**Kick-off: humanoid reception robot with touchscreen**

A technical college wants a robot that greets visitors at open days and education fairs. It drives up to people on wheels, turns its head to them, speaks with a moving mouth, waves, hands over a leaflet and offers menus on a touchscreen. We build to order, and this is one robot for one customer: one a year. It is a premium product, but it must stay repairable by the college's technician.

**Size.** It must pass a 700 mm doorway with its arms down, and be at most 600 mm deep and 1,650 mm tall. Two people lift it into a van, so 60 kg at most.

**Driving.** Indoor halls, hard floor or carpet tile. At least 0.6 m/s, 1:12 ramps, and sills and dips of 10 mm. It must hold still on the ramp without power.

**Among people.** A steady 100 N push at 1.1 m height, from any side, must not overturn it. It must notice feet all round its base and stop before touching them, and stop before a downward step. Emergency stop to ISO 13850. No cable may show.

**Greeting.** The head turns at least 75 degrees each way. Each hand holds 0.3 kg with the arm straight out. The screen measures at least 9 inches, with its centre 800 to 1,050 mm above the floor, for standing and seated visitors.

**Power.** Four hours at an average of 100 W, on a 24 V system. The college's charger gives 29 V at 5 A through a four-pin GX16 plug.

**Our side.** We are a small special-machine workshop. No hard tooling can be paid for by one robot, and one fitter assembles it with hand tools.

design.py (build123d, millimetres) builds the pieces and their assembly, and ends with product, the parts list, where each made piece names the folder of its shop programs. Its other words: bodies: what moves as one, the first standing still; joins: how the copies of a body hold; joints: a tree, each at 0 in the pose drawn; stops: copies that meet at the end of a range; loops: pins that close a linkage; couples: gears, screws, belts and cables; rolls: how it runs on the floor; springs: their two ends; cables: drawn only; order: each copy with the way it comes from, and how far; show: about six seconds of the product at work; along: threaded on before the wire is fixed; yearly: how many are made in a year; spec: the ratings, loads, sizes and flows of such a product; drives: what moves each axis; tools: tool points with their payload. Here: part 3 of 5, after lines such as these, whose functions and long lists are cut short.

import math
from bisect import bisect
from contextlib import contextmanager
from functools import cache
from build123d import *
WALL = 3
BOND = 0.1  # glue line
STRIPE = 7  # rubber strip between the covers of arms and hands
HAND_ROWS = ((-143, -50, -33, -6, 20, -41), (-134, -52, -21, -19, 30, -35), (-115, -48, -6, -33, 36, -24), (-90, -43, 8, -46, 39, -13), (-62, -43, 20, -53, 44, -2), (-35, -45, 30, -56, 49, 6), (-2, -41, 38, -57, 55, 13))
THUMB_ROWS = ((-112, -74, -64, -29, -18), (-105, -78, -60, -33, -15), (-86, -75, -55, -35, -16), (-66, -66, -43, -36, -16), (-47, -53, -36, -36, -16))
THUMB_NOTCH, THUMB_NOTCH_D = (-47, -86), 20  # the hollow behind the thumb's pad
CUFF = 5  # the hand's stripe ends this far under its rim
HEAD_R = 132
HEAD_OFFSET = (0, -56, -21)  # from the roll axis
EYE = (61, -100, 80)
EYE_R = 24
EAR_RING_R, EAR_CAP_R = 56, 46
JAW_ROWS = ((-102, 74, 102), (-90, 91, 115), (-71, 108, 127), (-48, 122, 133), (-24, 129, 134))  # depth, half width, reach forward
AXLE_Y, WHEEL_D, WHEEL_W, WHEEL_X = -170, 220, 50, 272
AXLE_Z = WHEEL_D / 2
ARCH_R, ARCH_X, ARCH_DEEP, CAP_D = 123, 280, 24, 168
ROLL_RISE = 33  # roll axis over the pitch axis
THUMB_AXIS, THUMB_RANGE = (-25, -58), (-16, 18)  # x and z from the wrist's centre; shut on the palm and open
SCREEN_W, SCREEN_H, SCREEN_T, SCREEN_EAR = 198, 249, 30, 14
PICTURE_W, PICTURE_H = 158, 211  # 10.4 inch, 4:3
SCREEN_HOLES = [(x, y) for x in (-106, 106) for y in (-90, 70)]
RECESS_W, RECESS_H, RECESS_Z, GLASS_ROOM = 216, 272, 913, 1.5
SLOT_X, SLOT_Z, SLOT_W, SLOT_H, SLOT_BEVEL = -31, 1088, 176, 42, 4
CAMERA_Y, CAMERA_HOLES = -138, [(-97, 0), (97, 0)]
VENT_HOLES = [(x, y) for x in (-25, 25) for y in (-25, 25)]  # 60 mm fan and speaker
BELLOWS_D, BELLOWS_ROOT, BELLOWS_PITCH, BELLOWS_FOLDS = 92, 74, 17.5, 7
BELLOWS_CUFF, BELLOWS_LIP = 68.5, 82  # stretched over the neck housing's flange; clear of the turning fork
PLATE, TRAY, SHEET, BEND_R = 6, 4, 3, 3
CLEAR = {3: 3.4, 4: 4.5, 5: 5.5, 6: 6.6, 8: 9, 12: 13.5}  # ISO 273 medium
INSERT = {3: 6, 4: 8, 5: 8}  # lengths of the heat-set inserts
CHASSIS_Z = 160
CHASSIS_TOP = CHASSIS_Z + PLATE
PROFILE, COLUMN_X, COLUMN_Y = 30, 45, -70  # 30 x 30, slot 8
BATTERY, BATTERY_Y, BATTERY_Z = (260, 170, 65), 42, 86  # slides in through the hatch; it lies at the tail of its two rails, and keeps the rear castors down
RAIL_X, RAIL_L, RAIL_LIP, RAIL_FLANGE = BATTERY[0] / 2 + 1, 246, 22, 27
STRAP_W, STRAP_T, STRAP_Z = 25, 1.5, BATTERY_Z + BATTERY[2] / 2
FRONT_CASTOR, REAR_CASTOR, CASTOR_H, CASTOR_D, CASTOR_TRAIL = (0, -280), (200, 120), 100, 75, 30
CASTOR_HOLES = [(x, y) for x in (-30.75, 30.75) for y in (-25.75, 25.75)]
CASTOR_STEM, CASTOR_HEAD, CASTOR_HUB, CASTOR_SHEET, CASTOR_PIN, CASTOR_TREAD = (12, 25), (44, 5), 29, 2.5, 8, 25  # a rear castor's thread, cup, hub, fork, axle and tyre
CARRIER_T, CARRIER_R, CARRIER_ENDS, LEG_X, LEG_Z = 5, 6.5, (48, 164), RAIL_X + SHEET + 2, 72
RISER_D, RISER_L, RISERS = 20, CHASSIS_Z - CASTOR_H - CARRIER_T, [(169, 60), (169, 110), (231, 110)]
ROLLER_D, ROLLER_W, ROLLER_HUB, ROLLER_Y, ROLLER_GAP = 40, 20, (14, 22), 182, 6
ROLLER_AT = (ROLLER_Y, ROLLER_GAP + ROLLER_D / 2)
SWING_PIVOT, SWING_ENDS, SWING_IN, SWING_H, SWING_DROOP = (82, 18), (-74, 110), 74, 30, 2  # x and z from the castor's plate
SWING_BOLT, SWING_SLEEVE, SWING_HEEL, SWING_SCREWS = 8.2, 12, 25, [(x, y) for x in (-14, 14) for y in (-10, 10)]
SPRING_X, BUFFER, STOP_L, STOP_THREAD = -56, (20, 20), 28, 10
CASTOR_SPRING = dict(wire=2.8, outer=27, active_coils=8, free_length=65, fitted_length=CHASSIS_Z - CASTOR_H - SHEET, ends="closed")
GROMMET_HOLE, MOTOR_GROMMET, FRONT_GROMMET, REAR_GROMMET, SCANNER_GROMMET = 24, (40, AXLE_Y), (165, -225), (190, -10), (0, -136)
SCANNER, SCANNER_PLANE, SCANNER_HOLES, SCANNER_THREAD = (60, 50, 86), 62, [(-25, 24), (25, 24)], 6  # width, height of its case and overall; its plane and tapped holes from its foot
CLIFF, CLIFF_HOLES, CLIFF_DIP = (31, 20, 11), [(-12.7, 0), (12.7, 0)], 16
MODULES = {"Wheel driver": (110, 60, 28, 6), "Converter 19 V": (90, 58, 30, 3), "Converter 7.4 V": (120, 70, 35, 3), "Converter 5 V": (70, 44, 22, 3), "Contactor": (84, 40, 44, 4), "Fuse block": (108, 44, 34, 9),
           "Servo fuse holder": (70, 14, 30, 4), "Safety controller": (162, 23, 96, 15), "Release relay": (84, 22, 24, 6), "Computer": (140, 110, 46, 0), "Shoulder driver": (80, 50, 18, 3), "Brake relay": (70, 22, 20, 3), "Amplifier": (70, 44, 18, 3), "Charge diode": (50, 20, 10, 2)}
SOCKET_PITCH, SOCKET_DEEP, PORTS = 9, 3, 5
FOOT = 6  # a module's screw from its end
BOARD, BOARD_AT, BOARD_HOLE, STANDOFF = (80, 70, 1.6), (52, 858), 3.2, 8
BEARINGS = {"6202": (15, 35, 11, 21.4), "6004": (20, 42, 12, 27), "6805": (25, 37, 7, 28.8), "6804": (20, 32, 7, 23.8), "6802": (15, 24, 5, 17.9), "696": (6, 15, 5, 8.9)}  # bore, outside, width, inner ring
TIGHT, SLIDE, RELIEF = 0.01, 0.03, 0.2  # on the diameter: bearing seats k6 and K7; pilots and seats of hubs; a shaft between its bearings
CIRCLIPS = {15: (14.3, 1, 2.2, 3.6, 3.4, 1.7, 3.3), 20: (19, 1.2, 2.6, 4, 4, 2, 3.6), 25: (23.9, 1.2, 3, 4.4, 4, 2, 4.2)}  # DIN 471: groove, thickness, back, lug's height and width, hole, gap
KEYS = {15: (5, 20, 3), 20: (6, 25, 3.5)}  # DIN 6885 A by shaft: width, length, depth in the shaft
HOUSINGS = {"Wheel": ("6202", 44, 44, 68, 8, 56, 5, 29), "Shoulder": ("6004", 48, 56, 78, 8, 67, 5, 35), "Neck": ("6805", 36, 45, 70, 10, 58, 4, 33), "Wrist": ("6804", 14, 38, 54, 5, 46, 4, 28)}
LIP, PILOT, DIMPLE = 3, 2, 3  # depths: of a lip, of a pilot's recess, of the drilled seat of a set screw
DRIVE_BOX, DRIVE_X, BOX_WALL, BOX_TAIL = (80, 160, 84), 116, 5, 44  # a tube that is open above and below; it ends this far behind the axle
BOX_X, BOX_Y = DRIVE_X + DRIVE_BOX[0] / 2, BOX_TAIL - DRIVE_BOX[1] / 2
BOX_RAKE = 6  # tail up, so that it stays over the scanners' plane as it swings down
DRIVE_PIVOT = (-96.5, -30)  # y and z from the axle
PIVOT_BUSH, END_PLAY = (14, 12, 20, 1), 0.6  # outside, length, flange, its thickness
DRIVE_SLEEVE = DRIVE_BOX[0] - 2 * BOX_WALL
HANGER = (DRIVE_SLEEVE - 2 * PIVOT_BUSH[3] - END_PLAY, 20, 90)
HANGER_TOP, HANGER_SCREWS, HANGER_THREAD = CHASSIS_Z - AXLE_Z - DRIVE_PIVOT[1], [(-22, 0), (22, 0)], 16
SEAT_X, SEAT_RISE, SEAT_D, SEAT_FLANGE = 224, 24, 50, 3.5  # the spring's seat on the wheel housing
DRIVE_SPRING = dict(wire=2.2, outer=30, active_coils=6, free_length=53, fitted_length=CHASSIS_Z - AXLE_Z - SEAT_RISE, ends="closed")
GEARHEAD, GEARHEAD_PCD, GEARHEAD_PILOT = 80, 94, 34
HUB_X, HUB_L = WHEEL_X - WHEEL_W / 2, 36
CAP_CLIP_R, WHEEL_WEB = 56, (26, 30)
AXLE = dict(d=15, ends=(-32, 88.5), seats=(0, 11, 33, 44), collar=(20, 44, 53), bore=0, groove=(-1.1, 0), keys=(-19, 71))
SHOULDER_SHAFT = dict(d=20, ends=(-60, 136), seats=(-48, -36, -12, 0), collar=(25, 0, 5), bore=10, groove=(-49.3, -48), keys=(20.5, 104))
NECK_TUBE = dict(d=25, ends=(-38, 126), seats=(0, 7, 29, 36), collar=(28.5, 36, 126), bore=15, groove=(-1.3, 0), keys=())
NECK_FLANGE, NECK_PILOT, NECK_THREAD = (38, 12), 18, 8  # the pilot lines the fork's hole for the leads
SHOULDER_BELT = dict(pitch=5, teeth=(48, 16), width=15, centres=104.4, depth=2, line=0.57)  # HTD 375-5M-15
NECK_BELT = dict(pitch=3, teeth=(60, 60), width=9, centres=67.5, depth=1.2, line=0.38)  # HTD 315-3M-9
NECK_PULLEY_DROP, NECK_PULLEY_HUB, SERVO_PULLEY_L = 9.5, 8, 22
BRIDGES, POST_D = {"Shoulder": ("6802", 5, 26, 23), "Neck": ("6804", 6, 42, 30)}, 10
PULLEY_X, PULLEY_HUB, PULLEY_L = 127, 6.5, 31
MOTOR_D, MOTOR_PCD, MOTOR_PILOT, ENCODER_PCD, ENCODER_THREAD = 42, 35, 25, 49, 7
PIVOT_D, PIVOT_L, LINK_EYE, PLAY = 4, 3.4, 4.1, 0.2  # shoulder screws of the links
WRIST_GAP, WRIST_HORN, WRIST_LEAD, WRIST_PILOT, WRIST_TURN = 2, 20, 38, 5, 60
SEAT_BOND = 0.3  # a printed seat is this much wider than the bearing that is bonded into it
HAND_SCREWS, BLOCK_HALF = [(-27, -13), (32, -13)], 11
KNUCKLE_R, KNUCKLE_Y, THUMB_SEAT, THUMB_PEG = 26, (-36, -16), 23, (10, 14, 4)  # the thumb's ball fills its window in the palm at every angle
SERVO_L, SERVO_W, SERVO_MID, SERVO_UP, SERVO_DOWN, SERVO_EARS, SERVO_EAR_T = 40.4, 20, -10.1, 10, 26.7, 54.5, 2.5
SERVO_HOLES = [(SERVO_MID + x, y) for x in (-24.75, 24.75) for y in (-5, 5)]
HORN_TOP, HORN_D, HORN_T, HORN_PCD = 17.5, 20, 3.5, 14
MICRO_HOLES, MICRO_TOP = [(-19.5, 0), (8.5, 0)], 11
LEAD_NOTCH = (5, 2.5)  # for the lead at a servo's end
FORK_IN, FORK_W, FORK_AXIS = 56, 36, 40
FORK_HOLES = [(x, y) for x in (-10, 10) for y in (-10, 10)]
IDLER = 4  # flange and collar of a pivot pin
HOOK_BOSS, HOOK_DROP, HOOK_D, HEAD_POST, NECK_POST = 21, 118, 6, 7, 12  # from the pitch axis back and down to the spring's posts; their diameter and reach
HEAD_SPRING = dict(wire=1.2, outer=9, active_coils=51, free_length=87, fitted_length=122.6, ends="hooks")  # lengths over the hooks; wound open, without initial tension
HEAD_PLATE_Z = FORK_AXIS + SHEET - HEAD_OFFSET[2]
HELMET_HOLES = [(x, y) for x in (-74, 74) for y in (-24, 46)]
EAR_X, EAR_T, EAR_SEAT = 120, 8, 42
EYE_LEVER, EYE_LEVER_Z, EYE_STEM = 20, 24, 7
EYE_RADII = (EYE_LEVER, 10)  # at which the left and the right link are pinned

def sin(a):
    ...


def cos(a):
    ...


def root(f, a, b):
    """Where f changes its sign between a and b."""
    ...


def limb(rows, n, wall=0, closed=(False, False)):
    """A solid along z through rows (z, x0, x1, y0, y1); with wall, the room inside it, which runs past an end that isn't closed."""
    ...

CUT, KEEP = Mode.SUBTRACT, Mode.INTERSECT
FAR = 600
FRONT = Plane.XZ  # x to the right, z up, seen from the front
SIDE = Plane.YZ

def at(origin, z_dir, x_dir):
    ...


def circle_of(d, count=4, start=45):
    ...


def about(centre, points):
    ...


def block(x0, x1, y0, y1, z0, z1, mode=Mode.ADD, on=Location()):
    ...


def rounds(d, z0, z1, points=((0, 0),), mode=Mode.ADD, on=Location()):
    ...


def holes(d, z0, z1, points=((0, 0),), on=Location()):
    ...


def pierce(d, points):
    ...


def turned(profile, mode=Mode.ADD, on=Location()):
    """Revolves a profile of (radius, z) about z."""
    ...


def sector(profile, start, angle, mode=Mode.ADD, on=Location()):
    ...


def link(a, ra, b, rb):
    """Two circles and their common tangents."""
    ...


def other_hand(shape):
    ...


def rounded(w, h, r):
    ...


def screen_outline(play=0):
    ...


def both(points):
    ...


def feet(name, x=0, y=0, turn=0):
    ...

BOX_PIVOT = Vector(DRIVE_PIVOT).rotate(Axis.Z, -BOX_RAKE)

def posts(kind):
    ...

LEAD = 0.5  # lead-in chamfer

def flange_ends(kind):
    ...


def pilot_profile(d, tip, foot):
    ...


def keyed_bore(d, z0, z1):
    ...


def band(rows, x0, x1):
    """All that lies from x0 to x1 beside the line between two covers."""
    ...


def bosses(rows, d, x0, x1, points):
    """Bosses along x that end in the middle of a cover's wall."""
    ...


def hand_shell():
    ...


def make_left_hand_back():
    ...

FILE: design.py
@cache
def make_left_palm():
    with BuildPart() as palm:
        add(hand_shell())
        add(band(HAND_ROWS, -100, -STRIPE / 2), mode=KEEP)
        bosses(HAND_ROWS, 11, -100, -BLOCK_HALF, HAND_SCREWS)
        holes(2 * KNUCKLE_R + 1, -KNUCKLE_Y[1] - 0.5, 0.5 - KNUCKLE_Y[0], [THUMB_AXIS], FRONT.location)
        holes(6.5, -100, -BLOCK_HALF - WALL, HAND_SCREWS, SIDE.location)
        holes(CLEAR[3], -100, 0, HAND_SCREWS, SIDE.location)
    return palm.part


@cache
def make_left_hand_trim():
    with BuildPart() as trim:
        add(hand_shell())
        add(band(HAND_ROWS, BOND - STRIPE / 2, STRIPE / 2 - BOND), mode=KEEP)
        block(-100, 100, -100, 100, -WRIST_GAP - CUFF - BOND, 0, CUT)
    return trim.part


THUMB_ROOT, THUMB_GRIP = (THUMB_AXIS[0] - THUMB_SEAT, sum(KNUCKLE_Y) / 2, THUMB_AXIS[1]), 2


@cache
def make_left_thumb():
    (x, y, z), (w, h, deep) = THUMB_ROOT, THUMB_PEG
    with BuildPart() as thumb:
        add(limb(THUMB_ROWS, 3))
        block(x, 0, -100, 100, -FAR, 0, CUT)
        holes(THUMB_NOTCH_D, -FAR, FAR, [THUMB_NOTCH], FRONT.location)
        block(x, x + deep, y - w / 2, y + w / 2, z - h / 2, z + h / 2)
        holes(CLEAR[3], -100, 0, [(y, z)], SIDE.location)
        holes(6.4, -100, x - THUMB_GRIP, [(y, z)], SIDE.location)  # toward the body
    return thumb.part


def make_right_hand_back():
    return other_hand(make_left_hand_back())


def make_right_palm():
    return other_hand(make_left_palm())


def make_right_hand_trim():
    return other_hand(make_left_hand_trim())


def make_right_thumb():
    return other_hand(make_left_thumb())


# ---------------------------------------------------------------- neck and head
PITCH_SERVO = at((FORK_IN / 2 - HORN_TOP, 0, 0), (1, 0, 0), (0, 1, 0))
ROLL_SERVO = at((0, HORN_TOP - FORK_IN / 2, ROLL_RISE), (0, -1, 0), (1, 0, 0))
JAW_SERVO = at((EAR_X - HORN_TOP, 0, 0), (1, 0, 0), (0, 0, -1))
EYE_SERVO = at((0, EYE[1], EYE_LEVER_Z + MICRO_TOP), (0, 0, -1), (1, 0, 0))
CRADLE_BACK = HORN_TOP - FORK_IN + IDLER
EYES = [(s * EYE[0], EYE[1]) for s in (1, -1)]


def eye_way(s):
    """The way that an eye's socket opens."""
    return Vector(s * sin(12), -cos(12) * cos(32), cos(12) * sin(32))


def make_neck_fork():
    with BuildPart() as fork:
        with BuildSketch(FRONT):
            with Locations((0, FAR / 2 - FORK_AXIS)):
                RectangleRounded(FORK_IN + 2 * SHEET, FAR + 2 * SHEET, BEND_R + SHEET)
                RectangleRounded(FORK_IN, FAR, BEND_R, mode=CUT)
        extrude(amount=FORK_W / 2, both=True)
        extrude(SIDE * link((0, 0), FORK_W / 2, (0, -100), FORK_W / 2), FORK_IN, both=True, mode=KEEP)
        holes(CLEAR[3], -FAR, FAR, [(0, 0), *circle_of(HORN_PCD)], SIDE.location)
        holes(CLEAR[4], -FAR, 0, FORK_HOLES)
        holes(NECK_PILOT + PLAY, -FAR, 0)
    return fork.part


def servo_pocket(place):
    block(SERVO_MID - SERVO_L / 2 - 0.3, SERVO_MID + SERVO_L / 2 + 0.3, -SERVO_W / 2 - 0.3, SERVO_W / 2 + 0.3, -SERVO_DOWN - 0.4, 0, CUT, place)
    block(0, SERVO_MID + SERVO_L / 2 + 0.3 + LEAD_NOTCH[1], -LEAD_NOTCH[0] / 2, LEAD_NOTCH[0] / 2, -SERVO_DOWN - 0.4, 0, CUT, place)
    holes(2.3, -8, 0, SERVO_HOLES, place)


def idler_seat(place, depth):
    r = (BEARINGS["696"][1] + SEAT_BOND) / 2
    turned([(0, 0), (r + 0.4, 0), (r, 0.4), (r, depth), (r - 2, depth), (r - 2, depth + 0.8), (0, depth + 0.8)], CUT, place)


def make_cross_block():
    with BuildPart() as cross:
        for place in (PITCH_SERVO, ROLL_SERVO):
            extrude(place * Pos(SERVO_MID, 0) * rounded(SERVO_EARS + 4, SERVO_W + 6, 4), CRADLE_BACK)
        block(IDLER - FORK_IN / 2, FORK_IN / 2 - HORN_TOP, HORN_TOP - FORK_IN / 2, 15, 12, ROLL_RISE - 12)
        rounds(9, -HOOK_BOSS, 0, on=FRONT.location)
        holes(5, -HOOK_BOSS, INSERT[4] - HOOK_BOSS, on=FRONT.location)
        for place in (PITCH_SERVO, ROLL_SERVO):
            servo_pocket(place)
            block(0, 22, -4, 4, -SERVO_DOWN, 8 - SERVO_DOWN, CUT, place)  # servo lead
            idler_seat(place * Pos(0, 0, CRADLE_BACK), BEARINGS["696"][2])
    return cross.part


def make_head_plate():
    with BuildPart() as plate:
        with BuildSketch() as flat:
            Polygon((-84, -32), (84, -32), (84, 54), (24, 82), (-24, 82), (-84, 54), align=None)
            fillet(flat.vertices(), 8)
            pierce(CLEAR[3], HELMET_HOLES)
            pierce(4, about((0, -HEAD_OFFSET[1]), FORK_HOLES))
            pierce(36, both([(43, 12)]))
            with Locations(*both([(84, 0)])):
                RectangleRounded(24, 32, 5, mode=CUT)  # the jaw's servo passes
        extrude(amount=TRAY)
    return plate.part


def ball(r, centre=(0, 0, 0), mode=Mode.ADD):
    add(Solid.make_sphere(r, Plane(centre, (0, 0, -1), (1, 0, 0))), mode=mode)


def make_helmet():
    flat, inside = EAR_X - 0.5, Solid.make_sphere(HEAD_R - 1, Plane((0, 0, 0), (0, 0, -1), (1, 0, 0)))
    with BuildPart() as helmet:
        ball(HEAD_R)
        block(-flat, flat, -FAR, FAR, -FAR, FAR, KEEP)
        add(Solid.make_sphere(HEAD_R - WALL, Plane((0, 0, 0), (0, 0, -1), (1, 0, 0))) & Solid.make_box(2 * (flat - WALL), FAR, FAR, Plane((WALL - flat, -FAR / 2, -FAR / 2))), mode=CUT)
        with BuildSketch(SIDE):  # lip, the tab behind each ear, nape
            Polygon((-FAR, 0), (44, 0), (57, -16), (HEAD_R + 8, -28), (FAR, FAR), (-FAR, FAR), align=None)
            Circle(42)
        extrude(amount=FAR, both=True, mode=KEEP)
        for x, y in HELMET_HOLES:
            add(Solid.make_cylinder(6, 60, Plane((x, y, HEAD_PLATE_Z + TRAY))) & inside)
        holes(4, HEAD_PLATE_Z, HEAD_PLATE_Z + TRAY + 8, HELMET_HOLES)
        block(SERVO_MID - 31, SERVO_MID + 31, -14, 14, -12, HORN_TOP - 1.5, on=JAW_SERVO)
        block(SERVO_MID - 28.3, SERVO_MID + 28.3, -10.8, 10.8, 0, 2 * HORN_TOP, CUT, JAW_SERVO)
        servo_pocket(JAW_SERVO)
        rounds(30, -flat + 1, 12 - flat, on=SIDE.location)
        holes(HORN_D + 2, -EAR_X, IDLER - EAR_X, on=SIDE.location)
        idler_seat(SIDE.offset(IDLER - EAR_X).location, BEARINGS["696"][2])
        add((EYE_SERVO * Solid.make_box(36, 18, 60, Plane((-23.5, -9, -60)))) & inside)
        block(-17.3, 6.3, -6.4, 6.4, -18, 0, CUT, EYE_SERVO)
        block(-9, -3, -10, 0, -18, 0, CUT, EYE_SERVO)  # servo lead
        holes(1.7, -6, 0, MICRO_HOLES, EYE_SERVO)
        for s in (1, -1):
            centre = (s * EYE[0], *EYE[1:])
            add(Solid.make_sphere(EYE_R + 8, Plane(Vector(centre) - eye_way(s) * 22, z_dir=eye_way(s)), -13, 34))  # socket
            rounds(EYE_STEM + 5, EYE_LEVER_Z + 8.5, EYE[2] - EYE_R + 3, [centre[:2]])
            add(Solid.make_sphere(EYE_R + 0.6, Plane(centre, (0, -1, 0), (0, 0, 1))), mode=CUT)
        holes(EYE_STEM + 0.6, EYE_LEVER_Z, EYE[2], EYES)
    return helmet.part


def make_jaw():
    rows = tuple((z, -half, half, -reach, reach) for z, half, reach in JAW_ROWS)
    with BuildPart() as jaw:
        add(limb(rows, 2))
        add(limb(rows, 2, WALL), mode=CUT)
        with BuildSketch(SIDE):
            Polygon((-FAR, 0), (-140, -94), (-60, -79), (-20, -67), (16, -52), (0, 0), align=None)
            Circle(EAR_RING_R - 4, mode=CUT)
        extrude(amount=FAR, both=True, mode=KEEP)
        for s in (1, -1):
            ear = at((s * EAR_X, 0, 0), (s, 0, 0), (0, 0, 1))
            with BuildSketch(SIDE.offset(s * (EAR_X + 1))):  # joins the ring to the cheek
                Circle(EAR_RING_R - 0.5)
                Circle(EAR_RING_R - 7, mode=CUT)
                Polygon((-FAR, -25), (-FAR, -FAR), (18, -FAR), (18, -25), align=None, mode=KEEP)
            extrude(amount=-s * 7)
            r = EAR_RING_R
            turned([(0, 0), (r, 0), (r, EAR_T - 4), (r - 1.5, EAR_T - 1.2), (r - 4, EAR_T), (EAR_SEAT + 0.8, EAR_T), (EAR_SEAT, EAR_T - 1.4), (EAR_SEAT, WALL + 2.5), (EAR_SEAT + 1.4, WALL + 2.5), (EAR_SEAT + 1.4, WALL), (0, WALL)], on=ear)
            holes(CLEAR[3], 0, WALL, circle_of(HORN_PCD), ear)
    return jaw.part


def make_ear_cap():
    r, seat, low = EAR_CAP_R, EAR_SEAT, WALL + 0.3 - EAR_T
    with BuildPart() as cap:
        with BuildSketch(FRONT):
            with BuildLine():
                Polyline((30, 10), (0, 10), (0, 7), (30, 7), (seat - 2.5, 3), (seat - 2.5, low), (seat - 0.3, low), (seat - 0.3, 0), (r, 0), (r, 2))
                ThreePointArc((r, 2), (39, 7.8), (30, 10))
            make_face()
        revolve(axis=Axis.Z)
        holes(54, 9.2, 10)
        for a in range(0, 360, 90):  # four fingers that spring along the rim, each with a ramped hook
            sector([(seat - 4, low - 1), (seat + 1, low - 1), (seat + 1, 0), (seat - 4, 0)], a + 48, 42, CUT)
            sector([(seat - 4, -0.8), (seat + 1, -0.8), (seat + 1, 0), (seat - 4, 0)], a + 10, 40, CUT)
            sector([(seat - 1, low), (seat - 0.3, low), (seat + 0.9, low + 1), (seat + 0.9, low + 1.3), (seat - 1, low + 3.2)], a + 36, 11)
        with BuildSketch(Plane.XY.offset(8.6)):  # arcs behind the middle
            for radius in (11, 16, 21):
                SlotArc(CenterArc((0, 0), radius, 130, 100, mode=Mode.PRIVATE), 1.5)
        extrude(amount=1, mode=CUT)
        with BuildSketch(Plane.XY.offset(1)):  # slots ahead of it
            with PolarLocations(33, 4, -30, 80):
                SlotOverall(9, 1.5)
        extrude(amount=12, mode=CUT)
    return cap.part


def make_mouth_liner():
    r = HEAD_R - WALL - BOND
    top = (math.sqrt(r * r - 64), 8)
    with BuildPart() as liner:
        with BuildSketch(Plane((0, 0, 0), (0, 1, 0), (1, 0, 0))):
            with BuildLine():
                RadiusArc(top, (r, 0), r)
                Polyline((r, 0), (108, -28), (97, -54), (84, -76), (82, -76), (95, -53.5), (106, -27), (r - 2.5, 0.5), (top[0] - 2, 8), top)
            make_face()
        revolve(axis=Axis.Z)
        block(-113, 113, -FAR, -22, -FAR, FAR, KEEP)
    return liner.part


PUPIL_D = 13


def make_eyeball():
    with BuildPart() as eye:
        Sphere(EYE_R, arc_size1=-80, rotation=(90, 0, -90), align=None)
        holes(PUPIL_D + 2 * BOND, EYE_R - 6, FAR, on=FRONT.location)
        with BuildSketch(Plane.XY.offset(-4)):
            Circle(EYE_STEM / 2 + BOND)
            with Locations((0, EYE_STEM - 1 + BOND)):
                Rectangle(EYE_STEM + 1, EYE_STEM, mode=CUT)
        extrude(amount=-EYE_R, mode=CUT)
    return eye.part


def make_eye_lever():
    top = EYE[2] - EYE_LEVER_Z - 4
    with BuildPart() as lever:
        extrude(link((0, 0), 5, (0, EYE_LEVER), 4.5), 8, (0, 0, 1))
        rounds(EYE_STEM, 8, top)
        block(-EYE_STEM, EYE_STEM, EYE_STEM / 2 - 1, EYE_STEM, top - EYE_R + 3, top, CUT)
        holes(4, 0, 8, [(0, r) for r in EYE_RADII])
    return lever.part


def make_eye_link():
    with BuildPart() as bar:
        with BuildSketch():
            add(link((0, 0), 4, (EYE[0], 0), 4))
            pierce(LINK_EYE, [(0, 0), (EYE[0], 0)])
        extrude(amount=SHEET)
    return bar.part


def make_head_spring():
    wire, outer, length = (HEAD_SPRING[key] for key in ("wire", "outer", "fitted_length"))
    mean, eye = outer - wire, 0.9 * wire
    with BuildPart() as coiled:
        rounds(outer, mean, length - mean)
        holes(mean - wire, 0, length)
        with BuildSketch(Plane.XY.offset(length / 2)):
            with Locations((mean / 2, 0)):
                Circle(eye / 2)
        with BuildSketch(FRONT, mode=Mode.PRIVATE) as loop:
            with Locations((0, length / 2)):
                SlotOverall(length - eye, mean, rotation=90)
        sweep(path=loop.sketch.wire())
    return coiled.part


# ---------------------------------------------------------------- bought parts
def cap_screw(d, length):  # ISO 4762
    head, key = {3: (5.5, 2.5), 4: (7, 3), 5: (8.5, 4), 6: (10, 5), 8: (13, 6)}[d]
    with BuildPart() as screw:
        turned([(0, d), (head * 0.45, d), (head / 2, d * 0.9), (head / 2, 0), (d / 2, 0), (d / 2, 0.4 - length), (d / 2 - 0.4, -length), (0, -length)])
        with BuildSketch(Plane.XY.offset(d)):
            RegularPolygon(key / 2, 6, major_radius=False)
        extrude(amount=-d * 0.55, mode=CUT)
    return screw.part


def make_button_screw():  # ISO 7380 M8 x 90
    with BuildPart() as screw:
        turned([(0, 4.4), (2.9, 4.4), (6.35, 1.8), (7, 0.7), (7, 0), (4, 0), (4, -89.4), (3.4, -90), (0, -90)])
        with BuildSketch(Plane.XY.offset(4.4)):
            RegularPolygon(2.5, 6, major_radius=False)
        extrude(amount=-2.6, mode=CUT)
    return screw.part


def round_part(profile):
    with BuildPart() as part:
        turned(profile)
    return part.part


def bush(bore, outside, z0, z1):
    return round_part([(bore / 2, z0), (outside / 2, z0), (outside / 2, z1), (bore / 2, z1)])


def hex_nut(d, across, height):
    with BuildPart() as nut:
        with BuildSketch():
            RegularPolygon(across / 2, 6, major_radius=False)
            Circle(d / 2, mode=CUT)
        extrude(amount=height)
    return nut.part


def tapping_screw(d, length):
    return round_part([(0, d * 0.83), (d * 0.62, d * 0.83), (d * 0.95, d * 0.48), (d * 0.95, 0), (d / 2, 0), (d / 2, d * 0.8 - length), (d / 10, -length), (0, -length)])


def make_shoulder_screw():
    return round_part([(0, 2.5), (3.5, 2.5), (3.5, 0), (PIVOT_D / 2, 0), (PIVOT_D / 2, -PIVOT_L), (1.5, -PIVOT_L), (1.5, -PIVOT_L - 3), (0, -PIVOT_L - 3)])


def inner_ring(size):
    bore, _, width, shoulder = BEARINGS[size]
    return bush(bore, shoulder, 0, width)


def outer_ring(size):  # with balls and seals as one solid
    _, outside, width, shoulder = BEARINGS[size]
    r, seal, bore = outside / 2, outside / 2 - (shoulder - BEARINGS[size][0]) / 2, shoulder / 2 + 0.05
    return round_part([(bore, 0.3), (seal, 0.3), (seal, 0), (r, 0), (r, width), (seal, width), (seal, width - 0.3), (bore, width - 0.3)])


def circlip(d):
    groove, thick, back, lug, wide, hole, gap = CIRCLIPS[d]
    inner, across = groove / 2, (gap + wide) / 2
    with BuildPart() as clip:
        with BuildSketch() as flat:
            with Locations((0, 0.2 * back)):
                Circle(inner + 0.8 * back)
            with Locations(*both([(across, -0.6 * inner)])):
                Rectangle(wide, inner + lug, align=(Align.CENTER, Align.MAX))
            Circle(inner + lug, mode=KEEP)
            Circle(inner, mode=CUT)
            Rectangle(gap, inner + 2 * lug, align=(Align.CENTER, Align.MAX), mode=CUT)
            fillet(flat.vertices(), 0.15 * back)
            pierce(hole, both([(across, -math.sqrt((inner + lug - hole) ** 2 - across ** 2))]))
        extrude(amount=thick)
    return clip.part


def parallel_key(d):
    width, length, _ = KEYS[d]
    with BuildPart() as key:
        with BuildSketch():
            SlotOverall(length, width)
        extrude(amount=width)
    return key.part


def make_slot_nut():
    with BuildPart() as nut:
        with BuildSketch(SIDE):
            Polygon((3.9, -0.4), (3.9, -2.2), (7, -2.2), (7, -4.6), (4.4, -7.4), (-4.4, -7.4), (-7, -4.6), (-7, -2.2), (-3.9, -2.2), (-3.9, -0.4), align=None)
        extrude(amount=9, both=True)
        holes(6, -10, 0)
    return nut.part


def make_standoff():
    with BuildPart() as standoff:
        with BuildSketch():
            RegularPolygon(2.75, 6, major_radius=False)
        extrude(amount=STANDOFF)
        rounds(3, -6, 0)
        holes(3, 2, STANDOFF)
    return standoff.part


def make_wheel():
    r, w, (low, high) = WHEEL_D / 2, WHEEL_W, WHEEL_WEB
    with BuildPart() as wheel:
        with BuildSketch(FRONT):
            with BuildLine():
                Polyline((r - 20, w - 3), (CAP_D / 2 + 1, w - 5), (76, w - 5), (76, high), (17, high), (17, HUB_L), (0, HUB_L), (0, 0), (17, 0), (17, low), (76, low), (76, 5), (CAP_D / 2 + 1, 5), (r - 20, 3))
                ThreePointArc((r - 20, 3), (r - 7, 5), (r - 1, 14))
                ThreePointArc((r - 1, 14), (r, w / 2), (r - 1, w - 14))
                ThreePointArc((r - 1, w - 14), (r - 7, w - 5), (r - 20, w - 3))
            make_face()
        revolve(axis=Axis.Z)
        keyed_bore(AXLE["d"], 0, HUB_L)
        holes(12, low, high, circle_of(2 * CAP_CLIP_R, 3, 0))
    return wheel.part


def make_wheel_motor():
    with BuildPart() as motor:
        extrude(rounded(GEARHEAD, GEARHEAD, 6), -50)
        turned([(0, -50), (39, -50), (39, -92), (35, -96), (22, -96), (22, -112), (0, -112)])  # motor and brake
        rounds(GEARHEAD_PILOT - SLIDE, 0, 3)
        holes(AXLE["d"] + 0.1, -14, 3)
        holes(6, -12, 0, circle_of(GEARHEAD_PCD))
    return motor.part


def make_wheel_motor_shaft():
    width, length, depth = KEYS[AXLE["d"]]
    with BuildPart() as shaft:
        rounds(AXLE["d"] - SLIDE, -14, 32)
        block(0, AXLE["d"] / 2 - depth + width, -width / 2, width / 2, 10, 10 + length)
    return shaft.part


COUPLING, SPIDER = (32, 11, 67), (10, 33, 45)  # its diameter and its spider's hole; both from and to, from the gearhead's face. Each shaft ends 1 mm short of the spider
COUPLING_SCREWS = [(0, COUPLING[1] + 10), (0, COUPLING[2] - 10)]


def make_coupling():  # two hubs and their spider as one solid
    (d, z0, z1), (hole, s0, s1) = COUPLING, SPIDER
    with BuildPart() as coupling:
        turned([(hole / 2, z0), (d / 2, z0), (d / 2, s0), (d / 2 - 1, s0), (d / 2 - 1, s1), (d / 2, s1), (d / 2, z1), (hole / 2, z1)])
        keyed_bore(AXLE["d"], z0, s0)
        keyed_bore(AXLE["d"], s1, z1)
        holes(5, 0, d, COUPLING_SCREWS, FRONT.location)
    return coupling.part


def make_castor_plate():
    with BuildPart() as plate:
        extrude(rounded(77, 67, 6), -2.5)
        holes(8.2, -3, 0, CASTOR_HOLES)
        turned([(0, -2.5), (18, -2.5), (23, -6.9), (5, -6.9), (5, -14.1), (7.5, -14.1), (5, -16.5), (0, -16.5)])
    return plate.part


CASTOR_AXLE = (CASTOR_TRAIL, CASTOR_D / 2 - CASTOR_H)


def make_castor_fork():
    with BuildPart() as fork:
        with BuildSketch(SIDE):
            Polygon((-17, -11.5), (-17, -24), (CASTOR_TRAIL - 6, CASTOR_AXLE[1] - 7), (CASTOR_TRAIL + 9, CASTOR_AXLE[1]), (22, -11.5), align=None)
            with Locations(CASTOR_AXLE):
                Circle(10)
        extrude(amount=18.5, both=True)
        block(-16, 16, -FAR, FAR, -FAR, -14, CUT)
        turned([(0, -7), (23, -7), (25, -11.5), (0, -11.5)])
        holes(10.1, -20, 0)
        rounds(8, -21, 21, [CASTOR_AXLE], on=SIDE.location)
    return fork.part


def make_castor_wheel():
    r = CASTOR_D / 2
    half = [(4.05, 15.9), (9, 15.9), (9, 5), (r - 12, 5), (r - 12, 12.5), (r - 4, 12.5), (r, 8)]
    return round_part(half + [(x, -z) for x, z in half[::-1]])


def make_rear_castor_head():
    (stem, length), (d, cup), down = CASTOR_STEM, CASTOR_HEAD, (Align.CENTER, Align.CENTER, Align.MAX)
    with BuildPart() as head:
        Cylinder(d / 2, cup, align=down)
        fillet(head.edges().sort_by(Axis.Z)[-1], cup * 0.5)
        Cylinder(stem / 2, cup + CASTOR_SHEET + 2.4, align=down)
        with Locations((0, 0, -cup - CASTOR_SHEET - 0.4)):
            Cylinder(stem / 2 + 2.5, 2, align=down)  # the king pin's riveted end, under the fork
        Cylinder(stem / 2, length, align=(Align.CENTER, Align.CENTER, Align.MIN))
        chamfer(head.edges().sort_by(Axis.Z)[-1], 1)
    return head.part


REAR_AXLE = Location((CASTOR_TRAIL, 0, CASTOR_AXLE[1]), (90, 0, 0))


def make_rear_castor_fork():
    head, cup = CASTOR_HEAD
    top, width = -cup - 0.2, CASTOR_HUB + 2 * CASTOR_SHEET
    with BuildPart() as fork:
        with BuildSketch(Plane.XY.offset(top)):
            Circle(head / 2)
            Rectangle(head * 0.7, width)
        extrude(amount=-CASTOR_SHEET)
        for s in (-1, 1):  # the legs trail back to the axle
            with BuildSketch(Plane.XZ.offset(s * (CASTOR_HUB + CASTOR_SHEET) / 2)):
                with Locations((0, top - CASTOR_SHEET / 2)):
                    Rectangle(head * 0.7, CASTOR_SHEET)
                with Locations(CASTOR_AXLE):
                    Circle(CASTOR_PIN * 1.3)
                make_hull()
            extrude(amount=CASTOR_SHEET / 2, both=True)
        with Locations(REAR_AXLE):
            Cylinder(CASTOR_PIN * 0.85, width + CASTOR_PIN * 0.8)  # the axle's heads
            Cylinder(CASTOR_PIN * 0.85, CASTOR_HUB, mode=CUT)
            Cylinder(CASTOR_PIN / 2, CASTOR_HUB)
        Cylinder(CASTOR_STEM[0] / 2 + 0.1, 2 * (CASTOR_SHEET - top), mode=CUT)
    return fork.part


def make_rear_castor_wheel():
    with BuildPart() as wheel:
        with Locations(REAR_AXLE):
            Cylinder(CASTOR_D / 2, CASTOR_TREAD)
            fillet(wheel.edges().filter_by(GeomType.CIRCLE), CASTOR_TREAD * 0.2)
            Cylinder(CASTOR_D * 0.37, CASTOR_TREAD, mode=CUT)
            Cylinder(CASTOR_D * 0.37, CASTOR_TREAD * 0.5)  # the web, set in from the tread
            Cylinder(CASTOR_PIN * 1.15, CASTOR_HUB - 0.4)
            Cylinder(CASTOR_PIN / 2 + 0.1, CASTOR_HUB, mode=CUT)
    return wheel.part


def make_stem_nut():  # ISO 7040 M12
    with BuildPart() as nut:
        with BuildSketch():
            RegularPolygon(9, 6, major_radius=False)
        extrude(amount=10.8)
        turned([(0, 10.8), (8.45, 10.8), (7.2, 14.4), (0, 14.4)])
        holes(CASTOR_STEM[0], 0, FAR)
    return nut.part


def make_roller():  # with its bearings' balls and outer rings as one solid
    r, w = ROLLER_D / 2, ROLLER_W / 2
    half = [(ROLLER_HUB[0] / 2 + 0.05, w), (r - 2, w), (r, w - 2)]
    return round_part(half + [(x, -z) for x, z in half[::-1]])


def make_pivot_bush():  # as pressed in
    (outside, length, flange, thick), bore = PIVOT_BUSH, SWING_SLEEVE / 2 + SLIDE
    return round_part([(bore, thick), (flange / 2, thick), (flange / 2, 0), (outside / 2, 0), (outside / 2, thick - length + 0.8), (outside / 2 - LEAD, thick - length), (bore, thick - length)])


def make_battery():
    with BuildPart() as battery:
        extrude(FRONT * Pos(0, BATTERY[2] / 2) * rounded(BATTERY[0], BATTERY[2], 4), BATTERY[1] / 2, both=True)
    return battery.part


def make_battery_strap():  # round the battery and both rails; its buckle is left out
    with BuildPart() as strap:
        with BuildSketch():
            RectangleRounded(2 * (RAIL_X + SHEET + STRAP_T), BATTERY[1] + 2 * STRAP_T, STRAP_T)
            Rectangle(2 * (RAIL_X + SHEET), BATTERY[1], mode=CUT)
        extrude(amount=STRAP_W / 2, both=True)
    return strap.part


def make_buffer():
    d, h = BUFFER
    return round_part([(0, 7), (3, 7), (3, 0), (d / 2, 0), (d / 2, h), (3, h), (3, h - 7), (0, h - 7)])


SCANNER_BACK = SIDE.offset(-SCANNER[0] / 2).location


def make_scanner():  # its mirror turns under a hood
    width, case, height = SCANNER
    with BuildPart() as scanner:
        extrude(rounded(width, width, 2), case)
        turned([(0, case), (width / 2 - 2, case), (width / 2 - 6, height - 2), (width / 2 - 8, height), (0, height)])
        holes(4, 0, SCANNER_THREAD, SCANNER_HOLES, SCANNER_BACK)
    return scanner.part


def make_cliff_sensor():
    with BuildPart() as sensor:
        extrude(rounded(*CLIFF[:2], 1.5), CLIFF[2])
        holes(CLEAR[3], 0, CLIFF[2], CLIFF_HOLES)
    return sensor.part


def spring_post(reach):
    with BuildPart() as post:
        turned([(0, -6), (2, -6), (2, 0), (HOOK_D / 2, 0), (HOOK_D / 2, reach - 1), (2, reach), (HOOK_D / 2, reach + 1), (HOOK_D / 2, reach + 4), (0, reach + 4)])
        with BuildSketch(Plane.XY.offset(reach + 4)):
            RegularPolygon(1.5, 6, major_radius=False)
        extrude(amount=-2, mode=CUT)
    return post.part


def make_cable_tie():
    w = COLUMN_X + PROFILE / 2 + 28
    with BuildPart() as tie:
        with BuildSketch():
            with Locations((PROFILE / 2 - w / 2, 0)):
                RectangleRounded(w + 2.6, PROFILE + 2.6, 1.3)
                Rectangle(w, PROFILE, mode=CUT)
            with Locations((PROFILE / 2 + 3, 0)):
                Rectangle(5, 7)
        extrude(amount=4.8)
    return tie.part


def sockets(count):
    return [((k - (count - 1) / 2) * SOCKET_PITCH, 0) for k in range(count)]


def module(name):
    length, width, height, count = MODULES[name]
    with BuildPart() as case:
        extrude(rounded(length, width, 3), 2)
        extrude(rounded(length - 4 * FOOT, width, 3), height)
        holes(CLEAR[4], 0, 2, feet(name))
        for x, _ in sockets(count):
            block(x - 3.5, x + 3.5, -5, 5, height - SOCKET_DEEP, height, CUT)
        if name == "Computer":
            for x, _ in sockets(PORTS):
                for y in (-width / 2, width / 2):
                    block(x - 3.5, x + 3.5, y - SOCKET_DEEP, y + SOCKET_DEEP, height - 18, height - 4, CUT)
    return case.part


def make_touchscreen():
    with BuildPart() as case:
        extrude(screen_outline(), SCREEN_T, (0, 0, -1))
        for x, y in SCREEN_HOLES:
            block(*sorted((0, x + math.copysign(5, x))), y - 9, y + 9, -SCREEN_EAR - 2, -SCREEN_EAR)
        holes(CLEAR[4], -SCREEN_T, 0, SCREEN_HOLES)
        block(-PICTURE_W / 2 - GLASS_ROOM, PICTURE_W / 2 + GLASS_ROOM, 4 - PICTURE_H / 2 - GLASS_ROOM, 4 + PICTURE_H / 2 + GLASS_ROOM, -1, 0, CUT)
    return case.part


def make_screen_glass():
    with BuildPart() as glass:
        block(-PICTURE_W / 2, PICTURE_W / 2, 4 - PICTURE_H / 2, 4 + PICTURE_H / 2, -1, 0)
    return glass.part


def make_depth_camera():
    with BuildPart() as camera:
        with BuildSketch(Plane.XY.offset(-9)):
            SlotOverall(SLOT_W - 12, 30)
        extrude(amount=28)
        extrude(link(CAMERA_HOLES[0], 6, CAMERA_HOLES[1], 6), 2, (0, 0, 1))
        holes(CLEAR[3], 0, 2, CAMERA_HOLES)
        holes(14, -9, -7, [(-62, 0), (-10, 0), (58, 0)])
    return camera.part


def panel_switch(hole, head, height, depth):
    return round_part([(0, height), (head / 2 - 4, height), (head / 2, height - 5), (head / 2, max(height - 11, 3)), (hole / 2 + 1, max(height - 13, 2.5)), (hole / 2 + 3.5, 2), (hole / 2 + 3.5, 0), (hole / 2, 0),
                       (hole / 2, -12), (hole / 2 - 1, -12), (hole / 2 - 1, -depth), (0, -depth)])


def make_speaker():
    with BuildPart() as speaker:
        extrude(rounded(60, 60, 5), -6)
        turned([(0, -6), (26, -6), (17, -16), (17, -25), (0, -25)])
        turned([(0, 0), (27, 0), (8, -10), (0, -10)], CUT)
        holes(CLEAR[4], -6, 0, VENT_HOLES)
    return speaker.part


def make_grommet():
    r = GROMMET_HOLE / 2
    return round_part([(r - 4, -3), (r - 0.5, -3), (r + 1, 0), (r, 0), (r, PLATE), (r + 3, PLATE), (r + 3, PLATE + 2), (r - 4, PLATE + 2)])


def make_fan_guard():
    with BuildPart() as guard:
        with BuildSketch():
            RectangleRounded(60, 60, 5)
            for r in (28, 21.5, 15, 8.5):
                Circle(r, mode=CUT)
                Circle(r - 5)
            for a in (45, -45):
                Rectangle(60, 2, rotation=a)
            Circle(2, mode=CUT)
            pierce(CLEAR[4], VENT_HOLES)
        extrude(amount=-1.5)
    return guard.part


def make_fan():  # frame and impeller as one solid
    with BuildPart() as fan:
        with BuildSketch():
            RectangleRounded(60, 60, 5)
            Circle(28.5, mode=CUT)
            Circle(13)
            with PolarLocations(20, 7):
                Rectangle(20, 2, rotation=25)
            pierce(CLEAR[4], VENT_HOLES)
        extrude(amount=-15)
    return fan.part

def make_shoulder_motor():
    r = MOTOR_D / 2
    with BuildPart() as motor:
        turned([(0, 2.5), (MOTOR_PILOT / 2, 2.5), (MOTOR_PILOT / 2, 0), (r, 0), (r, -50), (r - 0.1, -50), (r - 0.1, -117), (0, -117)])
        holes(8.1, -7, 3)
        holes(4, -8, 0, circle_of(MOTOR_PCD))
    return motor.part


def make_shoulder_motor_shaft():
    with BuildPart() as shaft:
        rounds(8 - SLIDE, -7, 22)
        block(3, 5, -4, 4, 6, 22, CUT)
    return shaft.part


def pitch_radius(belt, k):
    return belt["teeth"][k] * belt["pitch"] / (2 * math.pi)


def toothed_rim(belt, k, z, flanged=True):
    """Flanges and teeth of a pulley, from z up."""
    r, face = pitch_radius(belt, k) - belt["line"], belt["width"] + 1
    grooves = [((r - h) * cos(360 * (n + t) / belt["teeth"][k]), (r - h) * sin(360 * (n + t) / belt["teeth"][k]), z + 1) for n in range(belt["teeth"][k]) for t, h in ((-0.32, 0), (-0.18, belt["depth"]), (0.18, belt["depth"]), (0.32, 0))]
    extrude(Face(Wire.make_polygon(grooves)), face, (0, 0, 1))
    for level in (z, z + face + 1) * flanged:
        rounds(2 * r + 6, level, level + 1)


def make_shoulder_pulley():  # one solid with its slip hub
    with BuildPart() as pulley:
        rounds(42, 0, PULLEY_L)
        toothed_rim(SHOULDER_BELT, 0, PULLEY_HUB, flanged=False)  # the belt slides on from the side; the small pulley's flanges guide it
        keyed_bore(SHOULDER_SHAFT["d"], 0, PULLEY_L)
        holes(4, 0, FAR, [(0, PULLEY_HUB / 2)], FRONT.location)
    return pulley.part


ROOT_SCREW = [(0, PULLEY_HUB + 9)]  # the small pulley's D bore carries the torque; a set screw between two teeth holds it endwise


def journal(kind, z0, z1):
    """A pulley's hub for the bearing in its bridge."""
    bore, _, _, shoulder = BEARINGS[BRIDGES[kind][0]]
    turned([(0, z0), (shoulder / 2, z0), (shoulder / 2, z0 + LEAD), *pilot_profile(bore, z1, z0 + LEAD)[::-1], (0, z1)])


def make_motor_pulley():
    rim = PULLEY_HUB + SHOULDER_BELT["width"] + 3
    with BuildPart() as pulley:
        toothed_rim(SHOULDER_BELT, 1, PULLEY_HUB)
        journal("Shoulder", rim, rim + 5.5)
        with BuildSketch():
            Circle(4)
            with Locations((7 + SLIDE, 0)):
                Rectangle(8, 8, mode=CUT)
        extrude(amount=FAR, mode=CUT)
        holes(4, 0, FAR, ROOT_SCREW, SIDE.location)
    return pulley.part


def make_neck_pulley():
    with BuildPart() as pulley:
        rounds(40, 0, NECK_PULLEY_HUB)
        toothed_rim(NECK_BELT, 0, NECK_PULLEY_HUB)
        holes(NECK_TUBE["d"], 0, FAR)
        for plane in (SIDE, SIDE.reverse()):
            holes(4, 0, FAR, on=Pos(0, 0, NECK_PULLEY_HUB / 2) * plane.location)
    return pulley.part


def make_servo_pulley():
    with BuildPart() as pulley:
        toothed_rim(NECK_BELT, 1, 0)
        journal("Neck", NECK_BELT["width"] + 3, SERVO_PULLEY_L)
        holes(CLEAR[3], 0, FAR, circle_of(HORN_PCD))
    return pulley.part


def timing_belt(belt):  # teeth left out
    a, b = (pitch_radius(belt, k) for k in (0, 1))
    with BuildPart() as loop:
        with BuildSketch():
            for h, mode in ((2 * belt["line"], Mode.ADD), (-belt["line"], CUT)):
                add(link((0, 0), a + h, (-belt["centres"], 0), b + h), mode=mode)
        extrude(amount=belt["width"])
    return loop.part


def make_encoder():
    with BuildPart() as encoder:
        turned([(15, 0), (28.5, 0), (28.5, 3), (21, 3), (21, 9), (15, 9)])
        holes(CLEAR[3], 0, 3, circle_of(ENCODER_PCD, 2, 0))
    return encoder.part


def make_servo():
    with BuildPart() as case:
        extrude(Pos(SERVO_MID, 0, -SERVO_DOWN) * rounded(SERVO_L, SERVO_W, 1), SERVO_DOWN + SERVO_UP)
        extrude(Pos(SERVO_MID, 0) * rounded(SERVO_EARS, SERVO_W, 1.6), SERVO_EAR_T)
        holes(CLEAR[3], 0, SERVO_EAR_T, SERVO_HOLES)
        rounds(13, SERVO_UP, SERVO_UP + 1.6)
        holes(6, 4, HORN_TOP)
    return case.part


def make_servo_horn():
    with BuildPart() as horn:
        turned([(0, 4), (2.95, 4), (2.95, 12), (4.5, 12), (4.5, HORN_TOP - HORN_T), (HORN_D / 2, HORN_TOP - HORN_T), (HORN_D / 2, HORN_TOP), (0, HORN_TOP)])
        holes(3, 0, HORN_TOP, circle_of(HORN_PCD))
    return horn.part


def make_eye_servo():
    with BuildPart() as case:
        block(-17, 6, -6.1, 6.1, -17, 4.5)
        block(-21.7, 10.7, -6.1, 6.1, 0, 1.8)
        holes(2.4, 0, 2, MICRO_HOLES)
        holes(4.9, 0, MICRO_TOP)
    return case.part


def make_eye_servo_arm():
    with BuildPart() as arm:
        rounds(4.8, 0, MICRO_TOP)
        extrude(Pos(0, 0, MICRO_TOP) * link((0, 0), 4.5, (0, -EYE_LEVER), 3.5), 3.5, (0, 0, -1))
        holes(3, 0, MICRO_TOP, [(0, -r) for r in EYE_RADII])
    return arm.part


def make_neck_bellows():
    cuff, start = BELLOWS_CUFF / 2, HOUSINGS["Neck"][4] + 3
    crest, hollow, p = BELLOWS_D / 2, BELLOWS_ROOT / 2, BELLOWS_PITCH
    folds = [(r, start + (k + t) * p) for k in range(BELLOWS_FOLDS) for r, t in ((hollow, 0.08), (crest - 1, 0.36), (crest, 0.45), (crest, 0.55), (crest - 1, 0.64), (hollow, 0.92))]
    folds[-1] = (BELLOWS_LIP / 2 + 2, folds[-1][1])
    return round_part([(cuff, 0), (hollow, 0), *folds, *((r - 2, z) for r, z in folds[::-1])])


def dowel_pin(d, length):  # ISO 2338
    return round_part([(0, 0), (d * 0.4, 0), (d / 2, d / 10), (d / 2, length - d / 10), (d * 0.4, length), (0, length)])


def set_screw(d, length):  # ISO 4026
    return round_part([(0, 0), (d / 2, 0), (d / 2, d * 0.12 - length), (d * 0.38, -length), (0, -length)])


# ---------------------------------------------------------------- assembly, in its order
PLACES, BODIES = {}, {"base": []}
JOINS, JOINTS, STOPS, SPRINGS, DRIVES, COUPLES, LOOPS, TOOLS, WHEELS = ([] for _ in range(9))
ORDER = [[]]
X, Y, Z = Vector(1, 0, 0), Vector(0, 1, 0), Vector(0, 0, 1)
LOCKED = ("M3x6", "M3x8", "M3x1", "M3x2", "M4", "M5x8", "M5x1", "M6", "M8")  # bought with a locking coat
HERE, FLIP = Location(), Rot(180, 0, 0)


def xyz(v):
    return [round(c, 9) + 0 for c in Vector(v)]


def up(z):
    return Pos(0, 0, z)


def spot(place, x=0, y=0, z=0):
    return (place * Pos(x, y, z)).position


def way(place, x=0, y=0, z=1):
    return (spot(place, x, y, z) - place.position).normalized()


def copy(piece, place, body="base"):
    PLACES.setdefault(piece, []).append(place)
    name = f"{piece}-{len(PLACES[piece])}"
    BODIES.setdefault(body, []).append(name)
    return name


def step(names, come=None, travel=40, **more):
    ORDER[-1].append({"put": list(names), **({} if come is None else {"from": xyz(come), "travel": travel}), **more})


def fit(piece, place, come=None, travel=40, body="base", join=None, **more):
    name = copy(piece, place, body)
    step([name], come, travel, **more)
    if join:
        JOINS.append([name, *join])
    return name


@contextmanager
def bench(name, come, travel):
    """What is built aside and then fitted as one."""
    ORDER.append([])
    yield
    built = ORDER.pop()
    ORDER[-1].append({"group": name, "steps": built})
    step(["@" + name], come, travel)


def screws(size, place, points=((0, 0),), body="base", kind="Screw", flip=False, deep=0, lock="thread lock"):
    """Screws whose heads bear on the plane of place, above it or, with flip, below it."""
    turn, lock = FLIP if flip else HERE, f", {lock}" * (kind in ("Set screw", "Shoulder screw") or size.startswith(LOCKED))
    step([copy(f"{kind} {size}".strip() + lock, place * Pos(x, y) * turn, body) for x, y in points], way(place * turn), float(size.rpartition("x")[2] or 7) + 2 + deep)


def each(piece, place, points, flip=False, body="base"):
    """Washers, posts or nuts on the plane of place, above it or, with flip, below it."""
    turn = FLIP if flip else HERE
    step([copy(piece, place * Pos(x, y) * turn, body) for x, y in points], way(place * turn), 12)


def inserts(d, place, points, host, body="base", flip=False):
    turn = FLIP if flip else HERE
    names = [copy(f"Insert M{d}", place * Pos(x, y) * turn, body) for x, y in points]
    step(names, way(place * turn), 10)
    JOINS.extend([name, host, "press"] for name in names)


def slot_nuts(places, come, travel):
    for place in sorted(places, key=lambda p: p.position.dot(come)):
        fit("Slot nut", place, come, travel)


def bearing(size, place, fixed, moving, come, travel=50):
    rings = copy(f"Bearing {size} outer ring", place, fixed), copy(f"Bearing {size} inner ring", place, moving)
    step(rings, come, travel)
    return rings


def hinge(name, on, moves, place, span=None, axis=None):
    JOINTS.append({"name": name, "type": "hinge", "on": on, "moves": moves, "at": xyz(place.position), "axis": xyz(way(place) if axis is None else axis), **({"range": list(span)} if span else {})})


def drive(joint, by, rated, peak, speed, brake=False):
    DRIVES.append({"joint": joint, "by": list(by), "rated": rated, "peak": peak, "speed": speed, "brake": brake})


def spring(piece, sizes, place, lower, upper, come, travel, **more):
    name = fit(piece, place, come, travel, lower, **more)
    SPRINGS.append({"copy": name, "from": [lower, xyz(spot(place))], "to": [upper, xyz(spot(place, z=sizes["fitted_length"]))]})


def unit(fixed, moving, place, on, moves, come=None, travel=45):
    pair = copy(fixed, place, on), copy(moving, place, moves)
    step(pair, way(place) if come is None else come, travel)
    return pair


def pressed(bearings, seat, shaft):
    for outer, inner in bearings:
        JOINS.extend([[outer, seat, "press"], [inner, shaft, "press"]])


def spindle(kind, piece, shaft, mouth, origin, moving, pin=None, fixed="base"):
    """A housing with its two bearings, spacer, shaft, circlip and keys or stop pin, in an order that presses no ring through the balls."""
    size, depth = HOUSINGS[kind][:2]
    width, d, (z0, _, z1, _), free = BEARINGS[size][2], shaft["d"], shaft["seats"], -way(origin)
    collar_at_lip = way(mouth).dot(free) < 0
    if collar_at_lip:  # the first bearing goes into the housing, and a sleeve backs its inner ring while the shaft goes in
        seat = fit(f"{kind} housing", mouth, body=fixed)
        first = bearing(size, origin * up(z1), fixed, moving, free, 60)
        if pin is None:
            name = fit(piece, origin, -free, 100, moving)
        else:
            with bench(piece.lower(), -free, 100):
                name = fit(piece, origin, body=moving)
                fit("Stop pin", origin * pin, way(origin * pin), 10, moving, (name, "press"))
    else:  # both bearings go on the shaft, and the housing goes over their outer rings
        name = fit(piece, origin, body=moving)
        first = bearing(size, origin * up(z1), fixed, moving, free, 80)
    fit(f"{kind} spacer", mouth * up(width + 0.05), free, 90, fixed)
    second = bearing(size, origin * up(z0), fixed, moving, free, 60)  # pressed by a flat sleeve on both its rings
    fit(f"Circlip {d}", origin * up(shaft["groove"][1] - CIRCLIPS[d][1]) * Rot(0, 0, 180), free, 50, moving, (name, "snap"))
    if not collar_at_lip:
        seat = fit(f"{kind} housing", mouth, free, 70, fixed)
    pressed((first, second), seat, name)
    for z in shaft["keys"]:
        fit(f"Key {KEYS[d][0]} mm", origin * at((d / 2 - KEYS[d][2], 0, z), X, Z), way(origin, 1, 0, 0), 10, moving, (name, "press"))
    return seat


def fit_bridge(kind, place, moving, pulley, size, grip):
    """A bridge with its bearing, on posts that stand on place; its screws come through a plate of grip from behind."""
    ring_size, _, _, length = BRIDGES[kind]
    each(f"{kind} post", place, posts(kind))
    with bench(f"{moving} bridge", way(place), 20):
        plate = fit(f"{kind} bridge", place * up(length))
        outer, inner = bearing(ring_size, place * up(length), "base", moving, way(place), 15)
    JOINS.extend([[outer, plate, "press"], [inner, pulley, "glue"]])  # retaining compound, so that nothing is pressed against the gearing
    screws(size, place * up(-grip), posts(kind), flip=True)


def sunk(d):
    """How far a set screw's tip goes into its drilled seat."""
    return DIMPLE - 0.23 * d


def fit_module(name, place):
    fit(name, place, way(place), 30)
    screws("M4x6", place * up(2), feet(name))


def idler(place, host, fixed, moving):
    """A bearing and its pin opposite a servo's horn; place lies on the pin's outer face and points inward."""
    with bench(f"{moving} idler", -way(place), 15):
        pin = fit("Pivot pin", place, body=moving)
        outer, inner = bearing("696", place * up(IDLER), fixed, moving, way(place), 10)
    JOINS.extend([[outer, host, "glue"], [inner, pin, "press"]])


SIDES = ((1, "left"), (-1, "right"))
DECK = up(CHASSIS_TOP)


def outward(s, x, y, z):
    return at((s * x, y, z), X * s, Z)


def castor(name, top, carrier, pieces):
    """Pieces are its fixed part, fork and wheel, each with its place from the top."""
    fork, wheel = f"{name} fork", f"{name} wheel"
    names = [copy(piece, top * place, body) for (piece, place), body in zip(pieces.items(), (carrier, fork, wheel))]
    step(names, -Z, 30)
    hinge(f"{name} swivel", carrier, fork, top * up(-10))
    hinge(wheel, fork, wheel, top * Pos(0, *CASTOR_AXLE), axis=X)
    WHEELS.append([wheel, names[-1]])


def assemble_castors():
    top, arm = Pos(*FRONT_CASTOR, CASTOR_H), "castor arm"
    pivot, seat = top * Pos(SWING_PIVOT[0], 0, SWING_PIVOT[1]), top * Pos(SPRING_X, 0, SHEET)
    across = pivot * FRONT.location
    upper = fit("Castor stop", seat * up(CASTOR_SPRING["fitted_length"] - STOP_L), -Z, 10)
    screws("M6x12", seat * up(CASTOR_SPRING["fitted_length"] + PLATE))
    with bench("front castor", -Z, 40):
        swing = fit("Castor arm", top, body=arm)
        castor("front castor", top, arm, {"Castor plate": HERE, "Castor fork": HERE, "Castor wheel": Pos(0, *CASTOR_AXLE) * SIDE.location})
        screws("M8x16", top * up(-2.5), CASTOR_HOLES, arm, flip=True)
        each("Nut M8", top * up(SHEET), CASTOR_HOLES, body=arm)
        lower = fit("Rubber buffer", seat, Z, 10, arm)
        screws("M6x8", seat * up(-SHEET), body=arm, flip=True)
        spring("Castor spring", CASTOR_SPRING, seat, arm, "base", Z, 30)
        with bench("castor block", Z, 40):
            carrier = fit("Castor block", pivot)
            inserts(5, Pos(SWING_PIVOT[0], FRONT_CASTOR[1], CHASSIS_Z), SWING_SCREWS, carrier)
            fit("Castor sleeve", across * up(-SWING_IN / 2), -Y, 80, arm)
        screws("M8x90", across * up(SWING_IN / 2 + SHEET), body=arm, kind="Button screw")  # its low head clears the skirt
        each("Nut M8", across * up(-SWING_IN / 2 - SHEET), [(0, 0)], True, arm)
    screws("M5x12", DECK * Pos(SWING_PIVOT[0], FRONT_CASTOR[1]), SWING_SCREWS)
    edge, rise = SWING_PIVOT[0] - SPRING_X + BUFFER[0] / 2, SHEET + BUFFER[1] - SWING_PIVOT[1]
    bump = round(root(lambda a: edge * sin(a) + rise * (cos(a) - 1) + BUFFER[1] + STOP_L - CASTOR_SPRING["fitted_length"], 0, 20), 2)
    hinge(arm, "base", arm, pivot, (-SWING_DROOP, bump), Y)
    STOPS.extend([{"joint": arm, "at": -SWING_DROOP, "between": [swing, carrier]}, {"joint": arm, "at": bump, "between": [lower, upper]}])
    for s, side in SIDES:
        top, risers = Pos(s * REAR_CASTOR[0], REAR_CASTOR[1], CASTOR_H), [(s * x, y) for x, y in RISERS]
        half, roller = ROLLER_HUB[1] / 2, f"{side} anti-tip roller"
        hub = outward(s, LEG_X - half, *ROLLER_AT)
        each("Castor riser", up(CHASSIS_Z), risers, True)
        with bench(f"{side} rear castor", -Z, 40):
            fit(f"{side.title()} castor bracket", HERE)
            unit("Anti-tip roller hub", "Anti-tip roller", hub, "base", roller, -X * s, 20)
            screws("M8x35", hub * up(-half), flip=True)
            each("Nut M8", hub * up(half + CARRIER_T), [(0, 0)])
            castor(f"{side} rear castor", top, "base", {f"Rear castor {part}": Rot(0, 0, 90) for part in ("head", "fork", "wheel")})
            fit("Lock nut M12", top * up(CARRIER_T), Z, 25)
        screws("M8x80", up(CASTOR_H), risers, flip=True)
        step([copy("Nut M8", DECK * Pos(x, y)) for x, y in risers], Z, 16)
        hinge(roller, "base", roller, hub, axis=X)


def assemble_drive(s, side):
    arm, body, axle = f"{side} drive box", f"{side} wheel", Pos(0, AXLE_Y, AXLE_Z)
    raked, pivot = axle * Rot(BOX_RAKE, 0, 0), axle * Pos(s * BOX_X, *DRIVE_PIVOT)
    face, across = raked * at(X * s * DRIVE_X, X * s, -Y * s), pivot * outward(s, 0, 0, 0)
    mouth, hub, over = face * up(DRIVE_BOX[0] - PILOT), face * up(HUB_X - DRIVE_X), Pos(s * SEAT_X, AXLE_Y)
    buffer = fit("Rubber buffer", over * up(CHASSIS_Z - BUFFER[1]), -Z, 10)
    screws("M6x12", over * DECK)
    with bench(f"{side} wheel drive", -Z, 50):
        box = fit("Drive box", raked * Pos(s * BOX_X, 0) * Rot(0, 90 - 90 * s, 0), body=arm)
        with bench(f"{side} wheel spindle", X * s, 60):
            barrel = spindle("Wheel", "Axle", AXLE, mouth, mouth, body, fixed=arm)
        screws("M5x16", mouth * up(PILOT - BOX_WALL), circle_of(HOUSINGS["Wheel"][5]), arm, flip=True)
        with bench(f"{side} wheel motor", -X * s, 70):
            motor = unit("Wheel motor", "Wheel motor shaft", face, arm, body)
            fit("Coupling", face, X * s, 40, body)
        screws("M6x16", face * up(BOX_WALL), circle_of(GEARHEAD_PCD), arm)
        screws("M5x8", face * FRONT.offset(AXLE["d"] / 2 + 8).location, COUPLING_SCREWS, body, "Set screw")
        seat = fit(f"{side.title()} spring seat", Pos(spot(mouth, z=flange_ends("Wheel")[1])), X * s, 90, arm, (barrel, "glue"))
        spring("Drive spring", DRIVE_SPRING, over * up(AXLE_Z + SEAT_RISE), arm, "base", Z, 30)
        with bench(f"{side} drive hanger", Z, 90):
            hanger = fit("Drive hanger", pivot)
            for end in (across, across * FLIP):
                fit("Pivot bush", end * up(HANGER[0] / 2), way(end), 15, join=(hanger, "press"))
            fit("Drive sleeve", across * up(-DRIVE_SLEEVE / 2), X * s, 75, arm)
        screws("M8x90", across * up(-DRIVE_BOX[0] / 2), body=arm, kind="Button screw", flip=True)  # the castor's arm passes its low head
        each("Nut M8", across * up(DRIVE_BOX[0] / 2), [(0, 0)], body=arm)
    screws("M8x20", pivot * up(HANGER_TOP + PLATE), HANGER_SCREWS)
    wheel = fit("Wheel", hub, X * s, 50, body)
    fit("Axle washer", hub * up(HUB_L), X * s, 20, body)
    screws("M6x12", hub * up(HUB_L + 2), body=body)
    fit("Wheel cap", hub, X * s, 40, body, (wheel, "snap"))
    rim = Vector(BOX_TAIL - DRIVE_BOX[1] + BOX_WALL, DRIVE_BOX[2] / 2) - BOX_PIVOT  # the front wall's upper edge stops on the hanger
    droop = round(root(lambda a: rim.rotate(Axis.Z, BOX_RAKE + a).X + HANGER[1] / 2, -20, 0), 2)
    hinge(arm, "base", arm, pivot, (droop, 0), X)
    STOPS.extend([{"joint": arm, "at": droop, "between": [box, hanger]}, {"joint": arm, "at": 0, "between": [seat, buffer]}])
    hinge(body, arm, body, mouth, axis=X)
    drive(body, motor, 8, 16, 360, brake=True)
    WHEELS.append([body, wheel])
